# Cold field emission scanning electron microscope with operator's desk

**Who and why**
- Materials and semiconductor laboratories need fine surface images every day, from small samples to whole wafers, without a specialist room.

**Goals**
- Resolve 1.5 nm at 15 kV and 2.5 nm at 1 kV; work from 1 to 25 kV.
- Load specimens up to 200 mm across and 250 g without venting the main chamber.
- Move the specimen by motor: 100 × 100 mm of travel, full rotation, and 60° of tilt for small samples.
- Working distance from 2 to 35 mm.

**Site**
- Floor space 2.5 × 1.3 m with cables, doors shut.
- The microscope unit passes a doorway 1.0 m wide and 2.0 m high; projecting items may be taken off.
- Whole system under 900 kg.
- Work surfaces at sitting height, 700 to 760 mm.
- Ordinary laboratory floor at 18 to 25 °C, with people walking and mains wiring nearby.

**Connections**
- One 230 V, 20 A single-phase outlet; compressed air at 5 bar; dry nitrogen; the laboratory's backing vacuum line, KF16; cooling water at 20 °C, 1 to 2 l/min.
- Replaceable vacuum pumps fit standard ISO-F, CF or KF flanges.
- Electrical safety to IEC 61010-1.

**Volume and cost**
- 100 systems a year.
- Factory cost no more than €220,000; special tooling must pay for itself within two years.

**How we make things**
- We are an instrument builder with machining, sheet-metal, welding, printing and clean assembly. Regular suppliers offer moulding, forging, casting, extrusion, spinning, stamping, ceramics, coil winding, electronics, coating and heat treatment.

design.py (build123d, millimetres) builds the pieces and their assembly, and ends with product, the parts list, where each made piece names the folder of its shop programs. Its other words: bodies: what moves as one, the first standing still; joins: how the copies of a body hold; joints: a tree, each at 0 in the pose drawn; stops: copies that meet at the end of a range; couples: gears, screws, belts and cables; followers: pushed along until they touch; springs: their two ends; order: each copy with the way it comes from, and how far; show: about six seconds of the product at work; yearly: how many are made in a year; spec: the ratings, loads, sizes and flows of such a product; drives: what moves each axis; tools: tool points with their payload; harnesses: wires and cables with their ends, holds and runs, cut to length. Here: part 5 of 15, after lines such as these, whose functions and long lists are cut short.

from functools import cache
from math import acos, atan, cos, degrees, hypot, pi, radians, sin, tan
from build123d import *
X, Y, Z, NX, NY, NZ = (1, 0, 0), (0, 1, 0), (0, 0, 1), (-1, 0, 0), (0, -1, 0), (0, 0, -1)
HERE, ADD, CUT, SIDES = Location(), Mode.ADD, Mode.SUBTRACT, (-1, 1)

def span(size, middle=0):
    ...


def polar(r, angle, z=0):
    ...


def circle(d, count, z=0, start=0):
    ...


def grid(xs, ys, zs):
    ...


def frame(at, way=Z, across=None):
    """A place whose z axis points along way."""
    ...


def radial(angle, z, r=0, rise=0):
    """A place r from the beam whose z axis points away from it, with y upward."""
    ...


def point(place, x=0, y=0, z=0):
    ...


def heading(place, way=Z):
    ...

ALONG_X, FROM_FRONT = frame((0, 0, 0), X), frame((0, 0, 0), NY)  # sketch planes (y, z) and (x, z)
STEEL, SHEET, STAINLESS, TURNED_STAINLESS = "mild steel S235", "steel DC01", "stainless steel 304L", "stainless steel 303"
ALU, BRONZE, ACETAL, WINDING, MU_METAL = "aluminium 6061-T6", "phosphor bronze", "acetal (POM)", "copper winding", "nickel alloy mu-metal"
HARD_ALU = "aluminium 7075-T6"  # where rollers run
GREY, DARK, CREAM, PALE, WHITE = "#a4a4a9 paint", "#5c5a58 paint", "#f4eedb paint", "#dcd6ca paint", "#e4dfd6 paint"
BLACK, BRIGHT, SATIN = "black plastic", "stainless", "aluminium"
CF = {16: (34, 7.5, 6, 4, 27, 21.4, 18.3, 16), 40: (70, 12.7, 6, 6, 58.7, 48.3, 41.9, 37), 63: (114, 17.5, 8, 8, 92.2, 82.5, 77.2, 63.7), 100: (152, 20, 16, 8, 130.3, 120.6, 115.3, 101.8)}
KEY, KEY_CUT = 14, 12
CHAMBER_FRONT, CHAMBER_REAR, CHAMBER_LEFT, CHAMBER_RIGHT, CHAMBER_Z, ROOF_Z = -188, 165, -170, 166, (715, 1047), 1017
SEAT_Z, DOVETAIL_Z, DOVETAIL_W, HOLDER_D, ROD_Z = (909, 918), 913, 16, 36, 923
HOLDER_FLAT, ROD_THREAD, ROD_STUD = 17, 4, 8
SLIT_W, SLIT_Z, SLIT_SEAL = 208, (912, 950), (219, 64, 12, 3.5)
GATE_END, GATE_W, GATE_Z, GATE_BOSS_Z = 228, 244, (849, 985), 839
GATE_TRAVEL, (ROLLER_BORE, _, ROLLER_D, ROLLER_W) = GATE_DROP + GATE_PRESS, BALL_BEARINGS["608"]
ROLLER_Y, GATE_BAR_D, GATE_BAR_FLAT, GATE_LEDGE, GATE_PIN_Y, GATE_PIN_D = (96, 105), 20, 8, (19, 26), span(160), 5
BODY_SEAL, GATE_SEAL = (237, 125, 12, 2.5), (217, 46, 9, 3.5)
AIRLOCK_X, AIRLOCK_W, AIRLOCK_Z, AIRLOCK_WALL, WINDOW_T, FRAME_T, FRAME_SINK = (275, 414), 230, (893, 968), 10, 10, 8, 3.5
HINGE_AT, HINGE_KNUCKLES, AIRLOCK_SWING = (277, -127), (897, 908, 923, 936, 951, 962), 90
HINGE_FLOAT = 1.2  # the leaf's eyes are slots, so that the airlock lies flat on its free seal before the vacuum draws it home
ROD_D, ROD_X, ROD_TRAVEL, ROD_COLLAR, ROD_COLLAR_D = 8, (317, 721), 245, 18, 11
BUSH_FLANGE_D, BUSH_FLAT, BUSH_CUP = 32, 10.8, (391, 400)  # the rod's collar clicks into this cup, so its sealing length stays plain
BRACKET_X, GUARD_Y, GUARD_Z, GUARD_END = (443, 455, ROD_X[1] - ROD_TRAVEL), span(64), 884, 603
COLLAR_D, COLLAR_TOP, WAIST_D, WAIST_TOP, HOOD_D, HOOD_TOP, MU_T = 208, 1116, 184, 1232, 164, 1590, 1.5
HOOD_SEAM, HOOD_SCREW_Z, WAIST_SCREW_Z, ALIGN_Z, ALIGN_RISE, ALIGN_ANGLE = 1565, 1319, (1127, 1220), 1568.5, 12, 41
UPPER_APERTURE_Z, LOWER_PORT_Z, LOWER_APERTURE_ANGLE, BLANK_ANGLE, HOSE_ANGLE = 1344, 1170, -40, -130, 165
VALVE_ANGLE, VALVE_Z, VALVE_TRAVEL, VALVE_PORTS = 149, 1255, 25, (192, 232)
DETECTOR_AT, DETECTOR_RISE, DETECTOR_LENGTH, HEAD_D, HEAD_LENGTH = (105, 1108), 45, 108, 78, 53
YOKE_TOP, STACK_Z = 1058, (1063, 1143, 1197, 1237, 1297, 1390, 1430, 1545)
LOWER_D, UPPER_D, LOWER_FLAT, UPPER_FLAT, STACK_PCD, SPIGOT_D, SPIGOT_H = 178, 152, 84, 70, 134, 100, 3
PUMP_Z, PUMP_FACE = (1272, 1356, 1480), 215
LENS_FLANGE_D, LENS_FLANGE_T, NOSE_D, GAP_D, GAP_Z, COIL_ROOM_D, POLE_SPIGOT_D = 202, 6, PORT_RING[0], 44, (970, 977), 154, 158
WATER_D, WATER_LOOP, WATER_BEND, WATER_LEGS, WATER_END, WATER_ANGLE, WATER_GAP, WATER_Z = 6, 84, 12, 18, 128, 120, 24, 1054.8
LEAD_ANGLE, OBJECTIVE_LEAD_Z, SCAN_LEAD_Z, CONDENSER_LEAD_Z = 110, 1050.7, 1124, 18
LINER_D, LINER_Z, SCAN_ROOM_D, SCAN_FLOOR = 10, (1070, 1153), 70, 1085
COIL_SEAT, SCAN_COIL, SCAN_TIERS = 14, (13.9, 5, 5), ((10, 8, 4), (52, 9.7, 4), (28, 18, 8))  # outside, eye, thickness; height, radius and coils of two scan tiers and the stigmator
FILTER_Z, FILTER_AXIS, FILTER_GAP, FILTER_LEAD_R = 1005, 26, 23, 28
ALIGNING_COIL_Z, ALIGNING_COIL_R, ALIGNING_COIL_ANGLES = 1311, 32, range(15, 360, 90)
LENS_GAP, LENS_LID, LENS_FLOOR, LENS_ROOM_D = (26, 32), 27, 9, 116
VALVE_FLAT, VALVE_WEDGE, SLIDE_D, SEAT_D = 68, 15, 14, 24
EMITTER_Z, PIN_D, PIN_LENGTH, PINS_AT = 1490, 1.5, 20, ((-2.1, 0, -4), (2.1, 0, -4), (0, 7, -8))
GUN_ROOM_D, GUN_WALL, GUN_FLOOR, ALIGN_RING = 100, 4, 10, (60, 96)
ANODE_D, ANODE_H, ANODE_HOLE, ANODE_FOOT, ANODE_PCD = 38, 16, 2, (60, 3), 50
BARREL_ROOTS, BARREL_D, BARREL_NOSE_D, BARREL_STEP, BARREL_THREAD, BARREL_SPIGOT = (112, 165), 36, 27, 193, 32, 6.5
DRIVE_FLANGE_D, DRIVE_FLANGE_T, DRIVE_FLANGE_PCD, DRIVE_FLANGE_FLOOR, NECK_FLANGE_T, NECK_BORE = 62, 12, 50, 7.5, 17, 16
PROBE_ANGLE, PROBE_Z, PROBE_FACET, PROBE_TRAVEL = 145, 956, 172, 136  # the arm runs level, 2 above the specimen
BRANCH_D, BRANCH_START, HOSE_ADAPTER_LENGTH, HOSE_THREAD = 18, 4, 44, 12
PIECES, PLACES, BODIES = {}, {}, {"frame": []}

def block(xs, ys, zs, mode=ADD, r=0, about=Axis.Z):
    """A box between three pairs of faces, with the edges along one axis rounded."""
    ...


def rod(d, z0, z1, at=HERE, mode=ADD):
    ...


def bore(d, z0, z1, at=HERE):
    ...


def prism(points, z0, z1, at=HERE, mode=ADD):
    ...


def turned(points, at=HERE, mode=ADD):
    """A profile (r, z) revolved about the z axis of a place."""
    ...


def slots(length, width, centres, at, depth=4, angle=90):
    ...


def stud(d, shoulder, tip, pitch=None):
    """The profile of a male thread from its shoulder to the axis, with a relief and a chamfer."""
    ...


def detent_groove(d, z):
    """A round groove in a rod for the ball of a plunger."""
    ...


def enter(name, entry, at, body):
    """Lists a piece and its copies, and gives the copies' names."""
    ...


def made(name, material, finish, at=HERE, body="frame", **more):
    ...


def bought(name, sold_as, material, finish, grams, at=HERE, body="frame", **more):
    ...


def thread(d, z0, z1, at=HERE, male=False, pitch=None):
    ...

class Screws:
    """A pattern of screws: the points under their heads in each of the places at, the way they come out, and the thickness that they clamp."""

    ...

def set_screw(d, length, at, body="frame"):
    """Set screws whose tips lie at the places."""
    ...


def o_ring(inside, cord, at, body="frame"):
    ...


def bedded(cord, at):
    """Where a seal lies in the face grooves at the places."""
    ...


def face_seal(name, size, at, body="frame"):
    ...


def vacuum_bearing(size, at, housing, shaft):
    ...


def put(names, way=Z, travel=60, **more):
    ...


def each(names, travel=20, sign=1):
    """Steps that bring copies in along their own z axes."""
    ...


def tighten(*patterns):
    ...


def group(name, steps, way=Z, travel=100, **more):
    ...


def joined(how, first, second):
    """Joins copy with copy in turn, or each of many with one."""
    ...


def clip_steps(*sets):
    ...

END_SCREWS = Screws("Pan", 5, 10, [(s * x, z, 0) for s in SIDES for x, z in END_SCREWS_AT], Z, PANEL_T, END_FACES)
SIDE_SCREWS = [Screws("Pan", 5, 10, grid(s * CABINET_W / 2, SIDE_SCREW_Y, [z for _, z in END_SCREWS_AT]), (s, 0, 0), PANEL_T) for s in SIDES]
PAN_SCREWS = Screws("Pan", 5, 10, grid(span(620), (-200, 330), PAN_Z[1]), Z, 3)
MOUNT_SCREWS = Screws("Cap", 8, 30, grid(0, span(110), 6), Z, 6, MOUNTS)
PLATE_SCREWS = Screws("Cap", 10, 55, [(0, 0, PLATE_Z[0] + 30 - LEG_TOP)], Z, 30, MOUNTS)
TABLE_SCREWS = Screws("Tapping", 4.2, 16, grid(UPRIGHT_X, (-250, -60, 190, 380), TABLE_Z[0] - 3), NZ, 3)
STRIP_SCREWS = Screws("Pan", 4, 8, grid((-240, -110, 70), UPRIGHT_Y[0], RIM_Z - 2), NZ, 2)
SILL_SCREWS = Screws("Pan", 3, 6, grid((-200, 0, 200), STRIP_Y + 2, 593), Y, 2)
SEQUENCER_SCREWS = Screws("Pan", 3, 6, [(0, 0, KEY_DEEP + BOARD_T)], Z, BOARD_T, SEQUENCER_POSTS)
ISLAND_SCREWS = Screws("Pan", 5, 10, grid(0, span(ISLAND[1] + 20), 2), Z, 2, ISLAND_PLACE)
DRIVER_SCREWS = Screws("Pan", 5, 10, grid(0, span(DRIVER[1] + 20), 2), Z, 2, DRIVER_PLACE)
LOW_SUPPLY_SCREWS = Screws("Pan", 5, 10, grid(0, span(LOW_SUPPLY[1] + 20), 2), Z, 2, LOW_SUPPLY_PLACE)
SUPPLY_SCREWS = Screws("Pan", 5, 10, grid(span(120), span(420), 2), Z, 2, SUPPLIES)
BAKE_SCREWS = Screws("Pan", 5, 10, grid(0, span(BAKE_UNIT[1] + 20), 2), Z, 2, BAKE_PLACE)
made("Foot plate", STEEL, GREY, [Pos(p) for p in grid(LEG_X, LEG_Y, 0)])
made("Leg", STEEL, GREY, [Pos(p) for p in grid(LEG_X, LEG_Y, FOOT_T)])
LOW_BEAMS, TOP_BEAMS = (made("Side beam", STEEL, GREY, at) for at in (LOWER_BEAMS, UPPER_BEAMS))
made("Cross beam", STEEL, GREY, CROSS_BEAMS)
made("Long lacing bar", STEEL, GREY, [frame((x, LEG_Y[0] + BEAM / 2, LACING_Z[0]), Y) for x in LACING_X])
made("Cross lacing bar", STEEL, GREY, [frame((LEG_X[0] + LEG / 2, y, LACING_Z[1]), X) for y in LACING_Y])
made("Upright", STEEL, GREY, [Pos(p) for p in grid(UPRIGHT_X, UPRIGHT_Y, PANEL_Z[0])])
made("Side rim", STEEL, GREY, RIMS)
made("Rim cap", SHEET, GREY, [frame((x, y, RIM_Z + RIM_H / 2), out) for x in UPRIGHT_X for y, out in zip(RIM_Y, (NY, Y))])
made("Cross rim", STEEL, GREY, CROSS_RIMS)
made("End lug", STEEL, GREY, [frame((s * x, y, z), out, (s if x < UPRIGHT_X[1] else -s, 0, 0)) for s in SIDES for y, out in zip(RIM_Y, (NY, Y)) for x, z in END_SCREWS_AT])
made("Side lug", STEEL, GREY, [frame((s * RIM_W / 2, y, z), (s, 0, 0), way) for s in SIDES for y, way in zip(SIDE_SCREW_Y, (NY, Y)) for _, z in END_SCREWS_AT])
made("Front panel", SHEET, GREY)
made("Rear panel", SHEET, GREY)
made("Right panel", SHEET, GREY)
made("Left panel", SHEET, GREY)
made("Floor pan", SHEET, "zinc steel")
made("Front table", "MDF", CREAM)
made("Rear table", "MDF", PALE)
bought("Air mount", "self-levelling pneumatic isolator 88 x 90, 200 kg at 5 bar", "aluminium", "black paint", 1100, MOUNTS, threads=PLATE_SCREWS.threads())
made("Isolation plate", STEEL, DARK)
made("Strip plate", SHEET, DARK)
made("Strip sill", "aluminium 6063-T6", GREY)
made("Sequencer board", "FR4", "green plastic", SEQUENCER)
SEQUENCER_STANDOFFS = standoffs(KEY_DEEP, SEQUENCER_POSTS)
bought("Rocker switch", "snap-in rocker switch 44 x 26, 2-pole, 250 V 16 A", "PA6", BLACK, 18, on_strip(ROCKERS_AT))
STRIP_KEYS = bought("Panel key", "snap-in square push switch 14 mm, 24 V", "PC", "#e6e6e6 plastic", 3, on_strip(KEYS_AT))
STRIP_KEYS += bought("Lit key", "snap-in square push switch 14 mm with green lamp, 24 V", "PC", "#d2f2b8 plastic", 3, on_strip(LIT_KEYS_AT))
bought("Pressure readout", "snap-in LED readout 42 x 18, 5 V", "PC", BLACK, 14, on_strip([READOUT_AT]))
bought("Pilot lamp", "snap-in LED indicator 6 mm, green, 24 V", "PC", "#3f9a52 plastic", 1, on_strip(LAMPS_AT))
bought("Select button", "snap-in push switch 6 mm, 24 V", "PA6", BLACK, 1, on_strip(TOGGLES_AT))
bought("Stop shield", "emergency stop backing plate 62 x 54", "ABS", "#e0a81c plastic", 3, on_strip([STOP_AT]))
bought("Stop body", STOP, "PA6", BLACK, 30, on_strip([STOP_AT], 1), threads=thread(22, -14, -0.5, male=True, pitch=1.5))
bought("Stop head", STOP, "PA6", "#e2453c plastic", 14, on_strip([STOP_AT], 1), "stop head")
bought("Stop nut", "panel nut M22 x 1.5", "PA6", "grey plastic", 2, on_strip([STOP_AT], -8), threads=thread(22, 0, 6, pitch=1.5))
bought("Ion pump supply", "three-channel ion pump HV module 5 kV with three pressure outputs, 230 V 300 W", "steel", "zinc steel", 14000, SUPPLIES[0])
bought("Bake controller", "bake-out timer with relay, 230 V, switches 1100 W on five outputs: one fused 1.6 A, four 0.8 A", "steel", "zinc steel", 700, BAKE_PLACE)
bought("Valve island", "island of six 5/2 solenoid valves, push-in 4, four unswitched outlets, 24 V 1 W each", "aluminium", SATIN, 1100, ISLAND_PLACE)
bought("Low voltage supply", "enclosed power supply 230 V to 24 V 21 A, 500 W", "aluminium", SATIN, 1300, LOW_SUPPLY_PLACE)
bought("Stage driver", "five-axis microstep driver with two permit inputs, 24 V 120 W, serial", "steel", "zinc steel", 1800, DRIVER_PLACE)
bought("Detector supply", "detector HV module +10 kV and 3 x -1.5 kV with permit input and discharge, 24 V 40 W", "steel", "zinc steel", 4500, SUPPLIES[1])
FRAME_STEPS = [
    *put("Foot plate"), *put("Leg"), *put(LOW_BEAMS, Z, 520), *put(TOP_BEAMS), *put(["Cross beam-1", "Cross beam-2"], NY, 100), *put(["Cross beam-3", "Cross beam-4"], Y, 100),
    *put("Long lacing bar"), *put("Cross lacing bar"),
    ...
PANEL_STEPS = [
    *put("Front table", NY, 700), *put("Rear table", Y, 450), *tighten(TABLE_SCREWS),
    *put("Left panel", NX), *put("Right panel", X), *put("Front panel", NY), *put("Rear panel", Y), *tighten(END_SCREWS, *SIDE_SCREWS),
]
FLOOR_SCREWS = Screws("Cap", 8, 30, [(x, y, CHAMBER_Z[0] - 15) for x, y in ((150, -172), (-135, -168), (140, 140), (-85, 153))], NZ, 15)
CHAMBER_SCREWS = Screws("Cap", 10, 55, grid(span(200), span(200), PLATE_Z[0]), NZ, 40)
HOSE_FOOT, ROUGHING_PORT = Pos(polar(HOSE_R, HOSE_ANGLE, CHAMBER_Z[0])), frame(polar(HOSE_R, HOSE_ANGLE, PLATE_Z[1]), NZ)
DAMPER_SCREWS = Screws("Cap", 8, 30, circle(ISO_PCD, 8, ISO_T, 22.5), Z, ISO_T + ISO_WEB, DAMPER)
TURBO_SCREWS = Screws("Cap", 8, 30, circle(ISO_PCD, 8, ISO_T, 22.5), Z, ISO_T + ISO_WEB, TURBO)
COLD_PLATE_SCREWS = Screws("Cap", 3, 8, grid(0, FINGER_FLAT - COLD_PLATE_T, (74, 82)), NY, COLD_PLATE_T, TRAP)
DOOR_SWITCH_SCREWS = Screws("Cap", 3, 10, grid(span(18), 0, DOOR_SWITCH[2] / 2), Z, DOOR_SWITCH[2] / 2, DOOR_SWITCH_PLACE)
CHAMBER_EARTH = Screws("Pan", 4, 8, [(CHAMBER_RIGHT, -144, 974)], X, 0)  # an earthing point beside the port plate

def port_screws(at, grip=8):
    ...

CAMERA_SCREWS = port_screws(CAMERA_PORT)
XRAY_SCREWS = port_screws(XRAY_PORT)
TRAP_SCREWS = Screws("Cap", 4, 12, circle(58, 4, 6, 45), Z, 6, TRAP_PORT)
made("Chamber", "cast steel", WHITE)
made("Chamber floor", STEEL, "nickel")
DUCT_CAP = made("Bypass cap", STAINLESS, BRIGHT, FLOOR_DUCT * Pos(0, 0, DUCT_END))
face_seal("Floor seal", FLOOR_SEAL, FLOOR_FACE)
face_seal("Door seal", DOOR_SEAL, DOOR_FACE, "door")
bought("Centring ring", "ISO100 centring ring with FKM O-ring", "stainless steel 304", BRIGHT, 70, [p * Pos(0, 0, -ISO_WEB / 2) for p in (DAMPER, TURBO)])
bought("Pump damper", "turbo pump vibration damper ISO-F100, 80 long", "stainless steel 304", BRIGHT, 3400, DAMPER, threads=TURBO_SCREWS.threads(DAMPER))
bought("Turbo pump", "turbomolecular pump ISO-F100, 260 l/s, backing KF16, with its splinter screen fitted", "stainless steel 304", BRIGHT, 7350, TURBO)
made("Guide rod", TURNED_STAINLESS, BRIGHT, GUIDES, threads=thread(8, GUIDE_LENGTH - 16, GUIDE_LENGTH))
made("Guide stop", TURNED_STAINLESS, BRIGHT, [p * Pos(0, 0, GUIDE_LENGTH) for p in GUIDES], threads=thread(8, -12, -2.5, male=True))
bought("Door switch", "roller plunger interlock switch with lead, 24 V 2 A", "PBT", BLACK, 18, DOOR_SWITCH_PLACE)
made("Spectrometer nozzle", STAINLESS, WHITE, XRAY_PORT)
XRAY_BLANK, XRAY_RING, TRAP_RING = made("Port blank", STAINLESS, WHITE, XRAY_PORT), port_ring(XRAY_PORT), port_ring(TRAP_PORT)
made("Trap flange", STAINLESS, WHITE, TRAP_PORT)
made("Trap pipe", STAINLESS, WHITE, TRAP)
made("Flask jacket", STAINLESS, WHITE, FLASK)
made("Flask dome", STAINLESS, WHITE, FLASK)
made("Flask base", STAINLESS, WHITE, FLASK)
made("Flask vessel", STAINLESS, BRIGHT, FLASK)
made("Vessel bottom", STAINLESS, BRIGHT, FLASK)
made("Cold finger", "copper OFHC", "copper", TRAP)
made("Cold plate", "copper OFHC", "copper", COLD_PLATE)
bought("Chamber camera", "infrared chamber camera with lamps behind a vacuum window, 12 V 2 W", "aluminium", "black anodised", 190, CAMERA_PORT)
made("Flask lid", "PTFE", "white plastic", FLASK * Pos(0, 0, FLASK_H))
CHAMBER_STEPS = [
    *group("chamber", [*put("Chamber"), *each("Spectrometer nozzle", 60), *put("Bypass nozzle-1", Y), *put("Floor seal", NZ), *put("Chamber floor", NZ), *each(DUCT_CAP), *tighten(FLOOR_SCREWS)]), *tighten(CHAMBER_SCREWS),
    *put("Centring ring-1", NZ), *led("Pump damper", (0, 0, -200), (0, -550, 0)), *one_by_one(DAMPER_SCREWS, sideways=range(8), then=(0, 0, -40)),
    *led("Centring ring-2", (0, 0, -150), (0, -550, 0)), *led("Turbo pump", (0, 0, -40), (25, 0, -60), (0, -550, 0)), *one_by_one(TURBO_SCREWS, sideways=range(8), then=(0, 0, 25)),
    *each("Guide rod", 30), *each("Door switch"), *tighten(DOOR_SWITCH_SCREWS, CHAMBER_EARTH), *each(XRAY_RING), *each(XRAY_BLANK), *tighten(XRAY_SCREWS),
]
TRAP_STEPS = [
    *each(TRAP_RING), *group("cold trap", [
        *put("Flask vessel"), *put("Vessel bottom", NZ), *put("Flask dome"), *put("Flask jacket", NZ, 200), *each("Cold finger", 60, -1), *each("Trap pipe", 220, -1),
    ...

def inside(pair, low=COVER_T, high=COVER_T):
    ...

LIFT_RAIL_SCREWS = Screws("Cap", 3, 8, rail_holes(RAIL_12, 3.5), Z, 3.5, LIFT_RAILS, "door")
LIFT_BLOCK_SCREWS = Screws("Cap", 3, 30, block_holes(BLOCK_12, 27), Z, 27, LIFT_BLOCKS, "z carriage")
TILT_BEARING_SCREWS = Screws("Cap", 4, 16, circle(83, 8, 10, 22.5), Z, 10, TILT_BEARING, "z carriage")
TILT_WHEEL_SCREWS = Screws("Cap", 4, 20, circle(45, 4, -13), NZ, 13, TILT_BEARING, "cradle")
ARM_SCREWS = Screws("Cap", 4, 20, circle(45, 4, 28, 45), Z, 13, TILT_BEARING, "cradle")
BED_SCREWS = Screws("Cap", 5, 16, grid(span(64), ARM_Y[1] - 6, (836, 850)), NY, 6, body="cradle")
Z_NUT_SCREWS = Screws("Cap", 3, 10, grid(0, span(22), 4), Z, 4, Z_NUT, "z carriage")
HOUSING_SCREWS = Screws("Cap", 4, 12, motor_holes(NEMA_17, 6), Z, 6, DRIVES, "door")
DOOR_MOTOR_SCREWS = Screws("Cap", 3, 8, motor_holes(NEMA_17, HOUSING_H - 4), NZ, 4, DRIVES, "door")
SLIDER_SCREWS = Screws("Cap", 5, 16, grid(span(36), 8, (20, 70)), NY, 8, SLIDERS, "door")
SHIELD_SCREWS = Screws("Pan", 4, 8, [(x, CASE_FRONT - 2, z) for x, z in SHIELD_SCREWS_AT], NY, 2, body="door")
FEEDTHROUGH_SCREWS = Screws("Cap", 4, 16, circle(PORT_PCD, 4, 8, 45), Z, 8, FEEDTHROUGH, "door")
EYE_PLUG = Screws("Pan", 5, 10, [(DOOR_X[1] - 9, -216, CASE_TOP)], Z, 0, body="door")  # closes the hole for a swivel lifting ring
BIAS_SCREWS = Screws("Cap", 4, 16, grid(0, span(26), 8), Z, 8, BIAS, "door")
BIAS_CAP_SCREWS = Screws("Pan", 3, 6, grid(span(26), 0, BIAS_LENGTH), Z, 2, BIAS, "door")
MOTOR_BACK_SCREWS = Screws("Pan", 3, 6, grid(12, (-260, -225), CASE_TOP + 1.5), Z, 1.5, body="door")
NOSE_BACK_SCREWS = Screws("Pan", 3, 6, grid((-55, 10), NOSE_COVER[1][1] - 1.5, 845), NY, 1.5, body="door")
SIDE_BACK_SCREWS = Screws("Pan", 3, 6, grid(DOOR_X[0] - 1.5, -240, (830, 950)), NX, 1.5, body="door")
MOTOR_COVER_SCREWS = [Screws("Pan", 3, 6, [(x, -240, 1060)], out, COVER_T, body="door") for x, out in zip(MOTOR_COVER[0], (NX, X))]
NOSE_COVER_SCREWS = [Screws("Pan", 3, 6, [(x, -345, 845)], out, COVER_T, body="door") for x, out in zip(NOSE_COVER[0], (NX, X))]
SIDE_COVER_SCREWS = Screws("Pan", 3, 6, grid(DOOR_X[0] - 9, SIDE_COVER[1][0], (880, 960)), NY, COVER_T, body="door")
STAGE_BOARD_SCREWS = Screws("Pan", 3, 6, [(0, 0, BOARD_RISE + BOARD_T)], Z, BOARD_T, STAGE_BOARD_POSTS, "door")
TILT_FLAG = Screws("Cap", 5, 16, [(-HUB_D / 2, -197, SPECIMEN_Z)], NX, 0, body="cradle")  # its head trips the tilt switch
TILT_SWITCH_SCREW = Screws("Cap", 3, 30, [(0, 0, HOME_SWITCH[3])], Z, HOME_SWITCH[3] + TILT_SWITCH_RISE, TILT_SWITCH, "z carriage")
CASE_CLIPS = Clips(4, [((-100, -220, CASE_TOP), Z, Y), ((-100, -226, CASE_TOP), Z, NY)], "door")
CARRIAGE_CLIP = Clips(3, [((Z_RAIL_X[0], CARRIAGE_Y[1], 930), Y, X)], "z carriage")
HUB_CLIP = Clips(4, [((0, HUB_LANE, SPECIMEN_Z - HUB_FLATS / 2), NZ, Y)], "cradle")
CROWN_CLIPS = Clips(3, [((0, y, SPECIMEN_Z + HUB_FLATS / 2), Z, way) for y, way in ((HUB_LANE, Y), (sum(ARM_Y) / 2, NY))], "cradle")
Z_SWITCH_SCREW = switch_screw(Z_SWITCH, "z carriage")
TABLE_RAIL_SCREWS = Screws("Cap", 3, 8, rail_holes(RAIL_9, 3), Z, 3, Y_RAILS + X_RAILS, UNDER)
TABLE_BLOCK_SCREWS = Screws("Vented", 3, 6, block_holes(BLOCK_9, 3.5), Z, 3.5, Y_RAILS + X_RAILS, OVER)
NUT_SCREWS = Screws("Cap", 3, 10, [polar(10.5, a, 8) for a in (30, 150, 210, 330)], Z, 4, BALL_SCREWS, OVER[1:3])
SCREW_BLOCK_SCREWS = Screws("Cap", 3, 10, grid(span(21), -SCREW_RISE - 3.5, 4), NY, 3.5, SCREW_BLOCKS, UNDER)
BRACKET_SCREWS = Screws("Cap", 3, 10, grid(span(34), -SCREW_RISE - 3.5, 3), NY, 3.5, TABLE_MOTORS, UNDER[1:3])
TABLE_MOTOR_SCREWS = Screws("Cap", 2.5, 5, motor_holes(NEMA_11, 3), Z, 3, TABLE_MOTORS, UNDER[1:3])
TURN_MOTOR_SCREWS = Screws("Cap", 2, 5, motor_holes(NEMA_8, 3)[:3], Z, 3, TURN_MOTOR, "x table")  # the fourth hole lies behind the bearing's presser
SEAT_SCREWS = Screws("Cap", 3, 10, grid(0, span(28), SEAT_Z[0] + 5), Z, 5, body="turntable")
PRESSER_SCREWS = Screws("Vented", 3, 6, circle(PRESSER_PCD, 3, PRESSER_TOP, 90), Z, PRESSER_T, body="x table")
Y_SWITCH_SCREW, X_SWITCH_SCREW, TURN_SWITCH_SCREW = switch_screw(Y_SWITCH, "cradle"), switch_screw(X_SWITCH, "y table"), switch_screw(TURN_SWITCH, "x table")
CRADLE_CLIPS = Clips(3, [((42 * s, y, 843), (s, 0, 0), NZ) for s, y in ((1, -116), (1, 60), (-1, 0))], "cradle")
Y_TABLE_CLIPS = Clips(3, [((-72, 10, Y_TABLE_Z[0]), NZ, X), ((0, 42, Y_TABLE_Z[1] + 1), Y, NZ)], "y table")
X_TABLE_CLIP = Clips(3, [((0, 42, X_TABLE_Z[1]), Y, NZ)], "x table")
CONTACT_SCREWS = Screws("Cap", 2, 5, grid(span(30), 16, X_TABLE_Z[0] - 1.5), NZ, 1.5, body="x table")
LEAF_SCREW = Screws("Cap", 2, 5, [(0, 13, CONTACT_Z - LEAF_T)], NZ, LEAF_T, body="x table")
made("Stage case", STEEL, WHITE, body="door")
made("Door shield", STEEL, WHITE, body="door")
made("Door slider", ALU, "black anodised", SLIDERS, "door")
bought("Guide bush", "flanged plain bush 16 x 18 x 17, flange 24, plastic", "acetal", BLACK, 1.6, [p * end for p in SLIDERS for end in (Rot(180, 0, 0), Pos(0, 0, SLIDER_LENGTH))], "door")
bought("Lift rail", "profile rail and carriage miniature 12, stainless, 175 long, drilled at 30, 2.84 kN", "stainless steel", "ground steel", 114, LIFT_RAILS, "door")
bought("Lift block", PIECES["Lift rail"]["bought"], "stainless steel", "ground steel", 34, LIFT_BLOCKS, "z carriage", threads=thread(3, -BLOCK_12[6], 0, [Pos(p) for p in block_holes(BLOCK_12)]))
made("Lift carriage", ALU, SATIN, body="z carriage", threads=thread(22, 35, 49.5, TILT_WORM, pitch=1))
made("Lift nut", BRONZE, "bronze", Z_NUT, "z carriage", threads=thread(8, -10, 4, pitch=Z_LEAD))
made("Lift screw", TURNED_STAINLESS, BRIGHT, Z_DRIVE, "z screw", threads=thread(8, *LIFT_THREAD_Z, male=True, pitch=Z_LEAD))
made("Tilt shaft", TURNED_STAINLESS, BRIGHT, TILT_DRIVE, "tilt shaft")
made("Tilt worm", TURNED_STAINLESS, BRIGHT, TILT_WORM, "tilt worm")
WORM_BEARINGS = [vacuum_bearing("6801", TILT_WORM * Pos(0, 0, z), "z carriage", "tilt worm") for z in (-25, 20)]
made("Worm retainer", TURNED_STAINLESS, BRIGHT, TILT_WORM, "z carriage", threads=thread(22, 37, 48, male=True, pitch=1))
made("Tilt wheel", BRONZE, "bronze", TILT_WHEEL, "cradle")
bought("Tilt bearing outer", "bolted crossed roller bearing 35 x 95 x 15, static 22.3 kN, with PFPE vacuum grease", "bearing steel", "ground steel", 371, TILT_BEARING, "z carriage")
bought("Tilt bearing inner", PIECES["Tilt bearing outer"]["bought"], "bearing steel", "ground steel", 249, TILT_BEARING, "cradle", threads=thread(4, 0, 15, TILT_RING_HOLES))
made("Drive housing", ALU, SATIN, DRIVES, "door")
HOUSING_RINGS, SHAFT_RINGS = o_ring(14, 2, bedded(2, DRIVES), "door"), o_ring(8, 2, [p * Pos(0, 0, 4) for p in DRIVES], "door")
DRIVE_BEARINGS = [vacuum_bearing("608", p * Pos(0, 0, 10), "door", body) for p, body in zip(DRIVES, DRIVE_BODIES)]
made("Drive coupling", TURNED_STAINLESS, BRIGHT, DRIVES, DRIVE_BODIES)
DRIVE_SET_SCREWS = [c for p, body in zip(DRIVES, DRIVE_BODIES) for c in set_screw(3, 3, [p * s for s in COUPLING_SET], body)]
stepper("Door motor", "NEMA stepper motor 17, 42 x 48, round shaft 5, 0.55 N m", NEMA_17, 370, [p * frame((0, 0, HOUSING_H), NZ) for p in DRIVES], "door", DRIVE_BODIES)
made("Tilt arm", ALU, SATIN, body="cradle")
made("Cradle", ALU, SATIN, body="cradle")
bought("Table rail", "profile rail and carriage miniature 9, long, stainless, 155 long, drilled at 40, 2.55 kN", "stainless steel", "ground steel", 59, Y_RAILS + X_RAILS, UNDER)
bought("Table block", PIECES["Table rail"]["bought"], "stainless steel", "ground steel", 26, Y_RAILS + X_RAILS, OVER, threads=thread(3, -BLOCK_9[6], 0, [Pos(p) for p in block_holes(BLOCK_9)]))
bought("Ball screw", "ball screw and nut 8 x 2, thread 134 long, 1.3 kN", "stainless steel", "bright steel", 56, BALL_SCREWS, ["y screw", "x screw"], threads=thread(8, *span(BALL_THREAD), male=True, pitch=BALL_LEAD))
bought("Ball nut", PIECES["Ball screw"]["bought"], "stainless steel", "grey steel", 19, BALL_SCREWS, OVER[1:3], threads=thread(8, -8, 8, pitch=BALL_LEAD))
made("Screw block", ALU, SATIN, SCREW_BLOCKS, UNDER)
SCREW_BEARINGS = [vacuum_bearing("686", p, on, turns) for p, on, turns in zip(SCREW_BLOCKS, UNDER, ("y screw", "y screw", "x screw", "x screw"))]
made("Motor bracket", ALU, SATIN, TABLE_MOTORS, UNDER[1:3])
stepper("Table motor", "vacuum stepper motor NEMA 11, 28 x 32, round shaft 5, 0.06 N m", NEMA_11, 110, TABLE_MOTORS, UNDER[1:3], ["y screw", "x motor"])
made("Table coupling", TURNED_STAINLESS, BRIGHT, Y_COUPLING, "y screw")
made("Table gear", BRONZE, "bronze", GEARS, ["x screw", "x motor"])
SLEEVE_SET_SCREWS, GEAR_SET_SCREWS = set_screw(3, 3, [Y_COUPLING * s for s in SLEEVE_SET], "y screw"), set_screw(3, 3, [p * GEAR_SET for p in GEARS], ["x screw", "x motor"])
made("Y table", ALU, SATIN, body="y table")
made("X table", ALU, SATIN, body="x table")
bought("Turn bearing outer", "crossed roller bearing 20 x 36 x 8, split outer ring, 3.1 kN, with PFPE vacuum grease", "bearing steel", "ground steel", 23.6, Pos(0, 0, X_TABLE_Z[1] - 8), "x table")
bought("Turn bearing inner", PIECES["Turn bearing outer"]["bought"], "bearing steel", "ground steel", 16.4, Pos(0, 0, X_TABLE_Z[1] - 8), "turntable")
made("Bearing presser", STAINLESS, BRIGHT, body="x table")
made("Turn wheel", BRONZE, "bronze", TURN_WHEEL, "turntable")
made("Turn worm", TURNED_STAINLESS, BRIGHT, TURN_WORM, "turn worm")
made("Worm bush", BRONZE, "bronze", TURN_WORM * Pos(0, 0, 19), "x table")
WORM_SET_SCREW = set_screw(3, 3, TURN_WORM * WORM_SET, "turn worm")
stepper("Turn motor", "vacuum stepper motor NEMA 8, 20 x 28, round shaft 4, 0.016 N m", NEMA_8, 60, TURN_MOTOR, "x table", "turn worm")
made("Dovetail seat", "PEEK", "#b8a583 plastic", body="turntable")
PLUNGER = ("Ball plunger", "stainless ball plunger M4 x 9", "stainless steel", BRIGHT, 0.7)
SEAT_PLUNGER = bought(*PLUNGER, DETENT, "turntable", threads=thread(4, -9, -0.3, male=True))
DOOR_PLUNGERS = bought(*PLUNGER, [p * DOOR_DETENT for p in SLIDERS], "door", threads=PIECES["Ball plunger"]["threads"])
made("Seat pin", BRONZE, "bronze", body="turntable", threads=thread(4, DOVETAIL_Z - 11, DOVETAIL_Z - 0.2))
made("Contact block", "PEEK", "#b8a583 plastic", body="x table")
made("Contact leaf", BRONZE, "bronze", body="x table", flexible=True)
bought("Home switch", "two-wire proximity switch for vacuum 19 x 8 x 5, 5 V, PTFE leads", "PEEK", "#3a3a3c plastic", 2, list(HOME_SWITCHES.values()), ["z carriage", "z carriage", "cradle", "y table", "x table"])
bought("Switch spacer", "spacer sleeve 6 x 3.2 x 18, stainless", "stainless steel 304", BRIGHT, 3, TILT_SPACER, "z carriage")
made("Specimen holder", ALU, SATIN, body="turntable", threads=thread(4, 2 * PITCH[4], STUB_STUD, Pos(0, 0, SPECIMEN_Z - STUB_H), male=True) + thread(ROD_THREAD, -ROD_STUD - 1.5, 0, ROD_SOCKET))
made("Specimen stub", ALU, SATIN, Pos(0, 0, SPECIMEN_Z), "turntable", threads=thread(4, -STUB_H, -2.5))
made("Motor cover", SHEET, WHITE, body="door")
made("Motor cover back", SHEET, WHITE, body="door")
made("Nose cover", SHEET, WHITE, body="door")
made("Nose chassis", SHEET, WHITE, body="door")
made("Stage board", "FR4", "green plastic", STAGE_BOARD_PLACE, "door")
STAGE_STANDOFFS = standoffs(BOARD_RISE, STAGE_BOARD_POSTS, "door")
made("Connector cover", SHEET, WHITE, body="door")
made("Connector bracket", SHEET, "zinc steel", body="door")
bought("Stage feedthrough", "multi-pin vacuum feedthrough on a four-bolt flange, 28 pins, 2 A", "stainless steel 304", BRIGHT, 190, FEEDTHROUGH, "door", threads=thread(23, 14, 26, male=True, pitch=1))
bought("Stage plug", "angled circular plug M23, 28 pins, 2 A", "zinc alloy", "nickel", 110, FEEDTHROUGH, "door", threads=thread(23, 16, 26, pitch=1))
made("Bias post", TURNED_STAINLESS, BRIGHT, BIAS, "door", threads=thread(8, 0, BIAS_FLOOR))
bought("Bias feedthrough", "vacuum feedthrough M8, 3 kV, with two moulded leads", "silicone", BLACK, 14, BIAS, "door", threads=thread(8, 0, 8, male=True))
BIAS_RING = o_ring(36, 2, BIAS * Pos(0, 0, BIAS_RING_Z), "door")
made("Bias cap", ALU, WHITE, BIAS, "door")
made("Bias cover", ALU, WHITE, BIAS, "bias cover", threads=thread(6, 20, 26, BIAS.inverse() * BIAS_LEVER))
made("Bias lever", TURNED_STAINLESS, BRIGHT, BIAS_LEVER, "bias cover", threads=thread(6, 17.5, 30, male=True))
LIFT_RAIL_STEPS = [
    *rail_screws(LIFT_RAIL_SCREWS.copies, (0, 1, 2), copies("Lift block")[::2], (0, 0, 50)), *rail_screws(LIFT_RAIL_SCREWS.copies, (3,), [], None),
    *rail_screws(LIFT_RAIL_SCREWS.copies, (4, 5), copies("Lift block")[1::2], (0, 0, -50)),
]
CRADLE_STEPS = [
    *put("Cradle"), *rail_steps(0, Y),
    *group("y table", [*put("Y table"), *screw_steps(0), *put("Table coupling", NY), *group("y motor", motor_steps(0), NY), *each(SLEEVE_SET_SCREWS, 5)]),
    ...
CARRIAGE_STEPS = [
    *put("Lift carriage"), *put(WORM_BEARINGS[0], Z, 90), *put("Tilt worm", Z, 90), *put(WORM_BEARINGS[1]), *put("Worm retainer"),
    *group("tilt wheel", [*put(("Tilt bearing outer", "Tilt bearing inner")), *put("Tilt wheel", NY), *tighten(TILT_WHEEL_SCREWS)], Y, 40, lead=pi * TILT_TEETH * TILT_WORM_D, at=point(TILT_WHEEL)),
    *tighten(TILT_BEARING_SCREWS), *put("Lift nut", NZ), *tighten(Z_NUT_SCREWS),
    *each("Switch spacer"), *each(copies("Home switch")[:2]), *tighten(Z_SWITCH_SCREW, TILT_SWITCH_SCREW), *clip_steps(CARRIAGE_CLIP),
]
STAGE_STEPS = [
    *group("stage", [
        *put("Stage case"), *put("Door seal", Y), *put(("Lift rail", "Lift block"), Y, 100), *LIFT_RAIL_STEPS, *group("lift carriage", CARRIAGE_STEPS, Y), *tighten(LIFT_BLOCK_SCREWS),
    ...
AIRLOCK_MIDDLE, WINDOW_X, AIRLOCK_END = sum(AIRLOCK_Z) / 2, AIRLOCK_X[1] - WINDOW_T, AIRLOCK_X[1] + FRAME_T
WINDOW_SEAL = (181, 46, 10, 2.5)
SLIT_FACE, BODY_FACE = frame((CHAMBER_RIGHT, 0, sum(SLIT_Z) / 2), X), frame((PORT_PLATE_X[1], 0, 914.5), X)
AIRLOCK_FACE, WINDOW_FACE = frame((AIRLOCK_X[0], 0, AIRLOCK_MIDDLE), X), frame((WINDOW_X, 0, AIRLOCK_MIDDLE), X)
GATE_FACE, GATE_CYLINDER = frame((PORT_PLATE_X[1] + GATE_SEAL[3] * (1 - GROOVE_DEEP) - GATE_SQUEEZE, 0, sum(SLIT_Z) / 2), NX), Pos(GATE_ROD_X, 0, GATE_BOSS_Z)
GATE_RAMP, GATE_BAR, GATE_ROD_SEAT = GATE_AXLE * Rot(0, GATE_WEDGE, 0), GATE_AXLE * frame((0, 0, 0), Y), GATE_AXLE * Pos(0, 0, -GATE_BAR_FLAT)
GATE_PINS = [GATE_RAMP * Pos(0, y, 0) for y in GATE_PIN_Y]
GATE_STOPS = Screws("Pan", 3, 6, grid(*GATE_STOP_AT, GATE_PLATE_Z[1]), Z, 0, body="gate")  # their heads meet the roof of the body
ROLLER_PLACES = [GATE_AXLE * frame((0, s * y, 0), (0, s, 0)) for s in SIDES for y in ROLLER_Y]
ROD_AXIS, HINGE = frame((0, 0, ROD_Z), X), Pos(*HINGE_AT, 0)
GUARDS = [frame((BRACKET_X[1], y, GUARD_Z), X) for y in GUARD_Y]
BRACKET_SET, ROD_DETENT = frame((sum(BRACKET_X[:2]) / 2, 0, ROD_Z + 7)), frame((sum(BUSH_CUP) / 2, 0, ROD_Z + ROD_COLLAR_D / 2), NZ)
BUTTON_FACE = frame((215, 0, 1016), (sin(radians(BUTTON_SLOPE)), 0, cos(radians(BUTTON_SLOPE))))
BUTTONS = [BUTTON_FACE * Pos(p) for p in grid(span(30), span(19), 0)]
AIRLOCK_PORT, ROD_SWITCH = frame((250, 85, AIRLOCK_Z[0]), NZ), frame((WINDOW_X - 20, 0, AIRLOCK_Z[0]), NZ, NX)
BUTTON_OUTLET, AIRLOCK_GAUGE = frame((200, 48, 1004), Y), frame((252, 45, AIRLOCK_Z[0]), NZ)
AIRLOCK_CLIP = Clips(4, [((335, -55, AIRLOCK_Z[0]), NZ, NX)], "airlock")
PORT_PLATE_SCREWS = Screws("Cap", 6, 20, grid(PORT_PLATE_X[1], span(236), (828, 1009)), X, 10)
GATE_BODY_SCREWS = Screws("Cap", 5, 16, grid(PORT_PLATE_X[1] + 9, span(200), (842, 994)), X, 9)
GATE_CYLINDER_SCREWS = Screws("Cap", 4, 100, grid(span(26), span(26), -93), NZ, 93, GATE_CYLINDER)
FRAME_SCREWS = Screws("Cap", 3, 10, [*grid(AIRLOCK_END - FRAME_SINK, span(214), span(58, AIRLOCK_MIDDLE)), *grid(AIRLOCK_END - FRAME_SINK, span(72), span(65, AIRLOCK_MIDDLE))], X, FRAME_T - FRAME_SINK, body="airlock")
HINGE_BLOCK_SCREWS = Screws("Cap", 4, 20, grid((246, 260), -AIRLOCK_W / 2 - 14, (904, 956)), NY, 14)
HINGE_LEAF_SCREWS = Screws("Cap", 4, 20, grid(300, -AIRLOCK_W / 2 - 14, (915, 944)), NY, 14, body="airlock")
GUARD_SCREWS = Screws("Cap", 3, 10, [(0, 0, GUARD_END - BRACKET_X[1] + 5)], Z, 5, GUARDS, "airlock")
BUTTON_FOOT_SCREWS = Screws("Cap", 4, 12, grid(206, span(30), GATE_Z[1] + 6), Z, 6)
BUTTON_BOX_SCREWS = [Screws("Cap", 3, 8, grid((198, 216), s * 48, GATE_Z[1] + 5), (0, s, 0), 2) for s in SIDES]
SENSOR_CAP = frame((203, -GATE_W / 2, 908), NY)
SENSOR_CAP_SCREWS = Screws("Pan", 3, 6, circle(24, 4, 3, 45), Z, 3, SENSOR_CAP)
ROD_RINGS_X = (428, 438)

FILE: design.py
def make_transfer_rod():
    r = ROD_D / 2 - 0.025
    with BuildPart() as bar:
        turned([*stud(ROD_THREAD, ROD_X[0], ROD_X[0] - ROD_STUD)[::-1], (r, ROD_X[0]), (r, ROD_X[1]), *stud(6, ROD_X[1], ROD_X[1] + 12)])
    return bar.part


def make_rod_collar():  # the rod's outer stop and detent
    eye, rim = (ROD_D - 0.07) / 2, ROD_COLLAR_D / 2
    with BuildPart() as collar:
        turned([(eye, 0), (rim, 0), (rim, ROD_COLLAR - 1.5), (rim - 0.6, ROD_COLLAR), (eye, ROD_COLLAR)])
        detent_groove(ROD_COLLAR_D, ROD_COLLAR + point(ROD_DETENT)[0] - BUSH_CUP[1])
    return collar.part


def make_rod_knob():
    with BuildPart() as knob:
        turned([(3, 0), (9, 0), (9, 4), (17, 7, 3), (17, 23, 6), (0, 23), (0, 16), (3, 16)])
    return knob.part


def make_rod_bracket():
    with BuildPart() as bracket:
        prism([(-39, GUARD_Z - 8, 3), (39, GUARD_Z - 8, 3), (39, GUARD_Z + 8, 3), (14, GUARD_Z + 16, 6), (14, 944), (-14, 944), (-14, GUARD_Z + 16, 6), (-39, GUARD_Z + 8, 3)], *BRACKET_X[:2], ALONG_X)
        block(BRACKET_X[1:], span(28), (915, 944))
        bore(14.05, *BRACKET_X[:2], ROD_AXIS)
        bore(ROD_D + 0.3, *BRACKET_X[1:], ROD_AXIS)
        bore(4, -2, 20, BRACKET_SET)
        bore(5, -12, 0, GUARDS)
    return bracket.part


def make_guard_rail():
    with BuildPart() as rail:
        turned([(0, GUARD_END - BRACKET_X[1]), (4, GUARD_END - BRACKET_X[1]), (4, 0), *stud(5, 0, -10)])
        GUARD_SCREWS.tap()
    return rail.part


def make_guard_end():
    with BuildPart() as end:
        block((GUARD_END, GUARD_END + 5), span(78), (GUARD_Z - 7, GUARD_Z + 20), r=3, about=Axis.X)
        GUARD_SCREWS.clear(HERE)
    return end.part


def knuckles(first, xs):
    for zs in zip(HINGE_KNUCKLES[first::2], HINGE_KNUCKLES[first + 1::2]):
        zs = inside(zs, 0, 0.1 * first)
        rod(16, *zs, HINGE)
        block(xs, span(16, HINGE_AT[1]), zs)


def make_hinge_block():
    with BuildPart() as hinge:
        block((239, HINGE_AT[0] - 8.2), (HINGE_AT[1] - 18, -AIRLOCK_W / 2), HINGE_KNUCKLES[::5])
        knuckles(0, (HINGE_AT[0] - 9, HINGE_AT[0]))
        bore(5.98, *HINGE_KNUCKLES[::5], HINGE)
        HINGE_BLOCK_SCREWS.clear(sink=20)
    return hinge.part


def make_hinge_leaf():
    with BuildPart() as leaf:
        block((HINGE_AT[0] + 11, 310), (HINGE_AT[1] - 8.2, -AIRLOCK_W / 2), inside(HINGE_KNUCKLES[1::3], 0, 0.1))
        knuckles(1, (HINGE_AT[0], HINGE_AT[0] + 11))
        slots(6.06 + HINGE_FLOAT, 6.06, [(-HINGE_FLOAT / 2, 0)], HINGE * Pos(0, 0, AIRLOCK_MIDDLE), 40, 0)
        HINGE_LEAF_SCREWS.clear(sink=10)
    return leaf.part


def make_hinge_pin():
    with BuildPart() as pin:
        rod(6, 0, 65)
        chamfer(pin.edges().filter_by(GeomType.CIRCLE), 0.6)
    return pin.part


def make_button_foot():
    with BuildPart() as foot:
        block((192, 222), span(92), (GATE_Z[1], GATE_Z[1] + 10))
        block((211, 230), span(56), (GATE_Z[1], GATE_Z[1] + 10), CUT, 5.5)
        BUTTON_FOOT_SCREWS.clear(sink=4)
        for side in BUTTON_BOX_SCREWS:
            side.tap()
    return foot.part


def make_button_box():
    with BuildPart() as box:
        for wall, mode in ((0, ADD), (2, CUT)):
            with BuildPart(mode=mode):
                block((186 + wall, 244 - wall), span(96 - 2 * wall), (GATE_Z[1], 1028 - wall))
                split(bisect_by=Plane(BUTTON_FACE).offset(-wall), keep=Keep.BOTTOM)
        with Locations(*BUTTONS):
            Box(KEY_CUT, KEY_CUT, 6, mode=CUT)
        bore(8, -2, 0, BUTTON_OUTLET)
        for side in BUTTON_BOX_SCREWS:
            side.clear()
    return box.part


face_seal("Slit seal", SLIT_SEAL, [SLIT_FACE, AIRLOCK_FACE])
made("Port plate", ALU, WHITE)
face_seal("Body seal", BODY_SEAL, BODY_FACE)
made("Gate body", HARD_ALU, WHITE, threads=thread(HOSE_THREAD, -12, 0, [AIRLOCK_PORT, AIRLOCK_GAUGE], pitch=1))
made("Gate", HARD_ALU, SATIN, body="gate", threads=thread(4, *GATE_LEDGE, GATE_PINS))
face_seal("Gate seal", GATE_SEAL, GATE_FACE, "gate")
bought("Gate cylinder", "compact end-lock air cylinder 25 x 60, locked by a spring when extended, long rod with outside thread M8, with two reed switches fitted", "aluminium", SATIN, 250, GATE_CYLINDER)

bought("Gate piston", PIECES["Gate cylinder"]["bought"], "stainless steel", BRIGHT, 60, GATE_CYLINDER, "gate bar", threads=thread(8, 2.5, 14, GATE_CYLINDER.inverse() * GATE_ROD_SEAT, True))
made("Gate bar", "stainless steel 17-4PH", BRIGHT, GATE_BAR, "gate bar", threads=thread(8, 0, GATE_BAR_FLAT + GATE_BAR_D / 2, GATE_BAR.inverse() * GATE_ROD_SEAT))
ROLLER_BODIES = [f"gate roller {k + 1}" for k in range(len(ROLLER_PLACES))]
GATE_ROLLERS = [vacuum_bearing("608", at, body, "gate bar") for at, body in zip(ROLLER_PLACES, ROLLER_BODIES)]
made("Roller spacer", TURNED_STAINLESS, BRIGHT, [p * Pos(0, 0, ROLLER_W) for p in ROLLER_PLACES[::2]], "gate bar")
bought("Gate pin", "stainless shoulder screw 5 x 40, M4", "stainless steel", BRIGHT, 8.5, GATE_PINS, "gate", threads=thread(4, GATE_LEDGE[0] + 1.4, GATE_LEDGE[1], male=True))
made("Gate spring", "stainless steel 304", BRIGHT, [p * Pos(0, 0, GATE_BAR_FLAT) for p in GATE_PINS], "gate bar")
bought("Airlock gauge", "miniature Pirani gauge M12 x 1 with its seal, 24 V 1 W", "stainless steel 304", BRIGHT, 90, AIRLOCK_GAUGE, threads=thread(HOSE_THREAD, -8, 0, male=True, pitch=1))
made("Sensor cap", ALU, WHITE, SENSOR_CAP)
made("Airlock box", ALU, WHITE, body="airlock", threads=thread(8, -AIRLOCK_WALL, 0, ROD_SWITCH, pitch=1))
bought("Rod switch", "vacuum-tight proximity switch M8 x 1 with its seal, side lead, 24 V", "stainless steel", BRIGHT, 14, ROD_SWITCH, "airlock", threads=thread(8, -24, 0, male=True, pitch=1))
face_seal("Window seal", WINDOW_SEAL, WINDOW_FACE, "airlock")
made("Airlock window", "acrylic", "clear", body="airlock")
made("Window frame", ALU, WHITE, body="airlock")
made("Rod bush", BRONZE, "nickel", ROD_AXIS, "airlock", threads=thread(16, AIRLOCK_X[1] - 2, BRACKET_X[0], male=True, pitch=1))
made("Bush nut", TURNED_STAINLESS, BRIGHT, ROD_AXIS * Pos(0, 0, AIRLOCK_X[1]), "airlock", threads=thread(16, 0, 14, pitch=1))
made("Transfer rod", TURNED_STAINLESS, BRIGHT, ROD_AXIS, "rod", threads=thread(6, ROD_X[1] + 2, ROD_X[1] + 12, male=True) + thread(ROD_THREAD, ROD_X[0] - ROD_STUD, ROD_X[0] - 1.4, male=True))
made("Rod collar", TURNED_STAINLESS, BRIGHT, ROD_AXIS * Pos(0, 0, BUSH_CUP[1] - ROD_COLLAR), "rod")
made("Rod knob", ACETAL, BLACK, ROD_AXIS * Pos(0, 0, ROD_X[1]), "rod", threads=thread(6, 0, 16))
made("Rod bracket", ALU, WHITE, body="airlock", threads=thread(5, -12, 0, GUARDS))
ROD_PLUNGER = bought(*PLUNGER, ROD_DETENT, "airlock", threads=PIECES["Ball plunger"]["threads"])
made("Guard rail", TURNED_STAINLESS, BRIGHT, GUARDS, "airlock", threads=thread(5, -10, -1.6, male=True))
made("Guard end", STAINLESS, BRIGHT, body="airlock")
made("Hinge block", TURNED_STAINLESS, BRIGHT)
made("Hinge leaf", ALU, SATIN, body="airlock")
enter("Hinge pin", {"bought": "ISO2338 6x65"}, HINGE * Pos(0, 0, HINGE_KNUCKLES[0]), "frame")
made("Button foot", ALU, SATIN)
made("Button box", "PA12", WHITE)
AIRLOCK_KEYS = enter("Lit key", PIECES["Lit key"], BUTTONS[::3], "frame") + enter("Panel key", PIECES["Panel key"], BUTTONS[1:3], "frame")

AIRLOCK_JOINS = [
    *joined("press", "Hinge pin", "Hinge block"), *joined("press", "Rod collar", "Transfer rod"), *joined("snap", AIRLOCK_KEYS, "Button box"),
    *joined("press", [inner for _, inner in GATE_ROLLERS], "Gate bar"),
]
GATE_STEPS = [
    *put("Gate bar"), *[step for k, way in enumerate((NY, Y)) for part in (GATE_ROLLERS[2 * k], f"Roller spacer-{k + 1}", GATE_ROLLERS[2 * k + 1]) for step in put(part, way, 25)],
    *each("Gate spring"), *put("Gate", heading(GATE_RAMP)), *each("Gate pin", 55, -1), *tighten(GATE_STOPS), *put("Gate seal", NX),
]
AIRLOCK_STEPS = [
    *put("Slit seal-1", X), *put("Port plate", X), *tighten(PORT_PLATE_SCREWS), *put("Body seal", X),
    *group("gate valve", [
        *put("Gate body"), *put(o_ring(10, 2, GATE_CYLINDER * Pos(0, 0, 9)), NZ), *group("gate", GATE_STEPS, NX),
        *put(("Gate cylinder", "Gate piston"), NZ, 110), *tighten(GATE_CYLINDER_SCREWS), *put("Hose fitting 10-2", NZ), *put("Airlock gauge", NZ),
    ], X), *tighten(GATE_BODY_SCREWS), *put("Sensor cap", NY, 10), *tighten(SENSOR_CAP_SCREWS), *put("Slit seal-2", X), *put("Hinge block", NY), *tighten(HINGE_BLOCK_SCREWS),
    *group("airlock", [
        *put("Airlock window"), *group("rod bush", [
            *put("Rod bush"), *put(o_ring(16, 1.5, bedded(1.5, frame((WINDOW_X, 0, ROD_Z), NX)), "airlock"), X), *put(o_ring(ROD_D, 2, [ROD_AXIS * Pos(0, 0, x) for x in ROD_RINGS_X], "airlock"), X),
            *group("rod", [*put("Transfer rod"), *put("Rod collar", NX, 100)], NX, 360), *put(ROD_PLUNGER),
        ], NX, 340), *put("Bush nut", X, 330), *put("Window seal", NX, 100), *put("Airlock box", NX, 110), *put("Window frame", X, 330), *tighten(FRAME_SCREWS),
        *put("Rod bracket", X, 300), *put(set_screw(4, 8, BRACKET_SET, "airlock")), *put("Rod knob", X),
        *put("Guard rail", X), *put("Guard end", X), *tighten(GUARD_SCREWS), *put("Hinge leaf", NY), *tighten(HINGE_LEAF_SCREWS),
        *each("Rod switch", 30), *clip_steps(AIRLOCK_CLIP),
    ], X), *put("Hinge pin", Z, 70),
    *put("Button foot"), *tighten(BUTTON_FOOT_SCREWS), *put("Button box", Z, 50), *tighten(*BUTTON_BOX_SCREWS), *each(AIRLOCK_KEYS),
]


# ---------------------------------------------------------------- Column

DETECTOR_Z, APERTURE_Z, LOWER_LENS_Z, VALVE_BLOCK_Z, MONITOR_Z, UPPER_LENS_Z, GUN_Z, GUN_TOP = STACK_Z
LENS_H, HEAD_Z = VALVE_BLOCK_Z - LOWER_LENS_Z, GUN_TOP + CF[100][1]
LENSES = [Pos(0, 0, z) for z in (LOWER_LENS_Z, UPPER_LENS_Z)]
SPACER_FACES = [frame((0, 0, z), way) for z, way in zip(LENS_GAP, (NZ, Z))]
APERTURE_PORT, BLANK_PORT, HOSE_PORT = LOWER_PORTS = [radial(a, LOWER_PORT_Z, LOWER_FLAT) for a in (LOWER_APERTURE_ANGLE, BLANK_ANGLE, HOSE_ANGLE)]
APERTURES, APERTURE_NAMES = [radial(0, UPPER_APERTURE_Z), radial(LOWER_APERTURE_ANGLE, LOWER_PORT_Z)], ("upper", "lower")
GUN_VALVE = radial(VALVE_ANGLE, VALVE_Z)
UPPER_PORT, LOWER_PORT = DETECTORS = [radial(0, DETECTOR_AT[1], DETECTOR_AT[0], DETECTOR_RISE), radial(90, 975, CHAMBER_REAR)]
PUMP_PORTS = [radial(90, z) for z in PUMP_Z]
ALIGN_ANGLES = ALIGN_ANGLE, 180 - ALIGN_ANGLE, 180 + ALIGN_ANGLE, -ALIGN_ANGLE
ALIGNERS = [radial(a, ALIGN_Z, 0, ALIGN_RISE) for a in ALIGN_ANGLES]
PROBE = radial(PROBE_ANGLE, PROBE_Z, PROBE_FACET)
WATER = Pos(0, 0, WATER_Z) * Rot(0, 0, WATER_ANGLE)
SCAN, FILTER, EMITTER = (Pos(0, 0, z) for z in (SCAN_FLOOR, FILTER_Z, EMITTER_Z))
CUP_ROOF = DETECTOR_Z + SPIGOT_H + 0.2
FILTER_HEADER, HEADER_LENGTH = Pos(polar(FILTER_LEAD_R, LEAD_ANGLE, CUP_ROOF)) * Rot(0, 0, LEAD_ANGLE + 90), SCAN_FLOOR - CUP_ROOF
SCAN_SEATS = [radial(k * 360 / count, z, r) for z, r, count in SCAN_TIERS for k in range(count)]
ELECTRODE_SEATS, FILTER_COIL_SEATS = ([radial(a, FILTER_AXIS, FILTER_GAP / 2) for a in pair] for pair in ((0, 180), (90, 270)))
ALIGNING_SEATS = [radial(a, ALIGNING_COIL_Z, ALIGNING_COIL_R) for a in ALIGNING_COIL_ANGLES]
SCAN_LEAD, CONDENSER_LEAD = radial(LEAD_ANGLE, SCAN_LEAD_Z), radial(LEAD_ANGLE, CONDENSER_LEAD_Z)
WEDGE_FACE, WEDGE_FOOT = radial(0, DETECTOR_AT[1] - DETECTOR_AT[0] + LOWER_FLAT, LOWER_FLAT), DETECTOR_Z + 4
VALVE_FACE, WEDGE_SEAT = GUN_VALVE * Pos(0, 0, VALVE_FLAT), Rot(VALVE_WEDGE - 90, 0, 0)


def stack_screws(z, start, grip=30):
    return Screws("Cap", 6, grip + 10, circle(STACK_PCD, 4, z + grip, start), Z, grip)


OBJECTIVE_SCREWS = Screws("Cap", 6, 40, circle(190, 6, DETECTOR_Z + LENS_FLANGE_T, 30), Z, 22)
APERTURE_SCREWS, VALVE_BLOCK_SCREWS, MONITOR_SCREWS, GUN_FOOT_SCREWS = stack_screws(APERTURE_Z, 10), stack_screws(VALVE_BLOCK_Z, 28), stack_screws(MONITOR_Z, 60), stack_screws(GUN_Z, 45, GUN_FLOOR)
LENS_SCREWS = Screws("Cap", 6, 40, circle(STACK_PCD, 4, 30, 75), Z, 30, LENSES)
GUN_SCREWS = Screws("Cap", 8, 30, circle(CF[100][4], CF[100][2], HEAD_Z, 11.25), Z, HEAD_Z - GUN_TOP)
ANODE = Pos(0, 0, GUN_Z + GUN_FLOOR)
ANODE_SCREWS = Screws("Vented", 3, 6, circle(ANODE_PCD, 3, GUN_Z + GUN_FLOOR + ANODE_FOOT[1]), Z, ANODE_FOOT[1])
MOUNT_WEDGE_SCREWS = Screws("Cap", 4, 12, grid(LOWER_FLAT + 5, span(44), (1076, 1112)), X, 5)
UPPER_SCREWS, LOWER_SCREWS = port_screws(UPPER_PORT), port_screws(LOWER_PORT)
NECK_SCREWS, BLANK_SCREWS, HOSE_SCREWS, HOSE_FOOT_SCREWS, PROBE_SCREWS = port_screws(APERTURE_PORT, 12), port_screws(BLANK_PORT), port_screws(HOSE_PORT), port_screws(HOSE_FOOT), port_screws(PROBE)
VALVE_NECK_SCREWS = Screws("Cap", 4, 12, grid(span(37), span(18), VALVE_FLAT + 5), Z, 5, GUN_VALVE)
VALVE_CYLINDER_SCREWS = Screws("Cap", 5, 16, circle(54, 4, 124, 45), NZ, 6, GUN_VALVE)
BARREL_SCREWS = [Screws("Cap", 4, 20, circle(DRIVE_FLANGE_PCD, 6, r), Z, DRIVE_FLANGE_T, at) for r, at in zip(BARREL_ROOTS, APERTURES)]
HOOD_SCREWS = Screws("Pan", 4, 8, [(0, 0, HOOD_D / 2)], Z, MU_T + 0.1, [radial(a, HOOD_SCREW_Z) for a in (45, 225, 315)])
WAIST_SCREWS = Screws("Pan", 4, 8, [(0, 0, WAIST_D / 2)], Z, MU_T + 0.1, [radial(a, z) for z in WAIST_SCREW_Z for a in (65, 185, 305)])
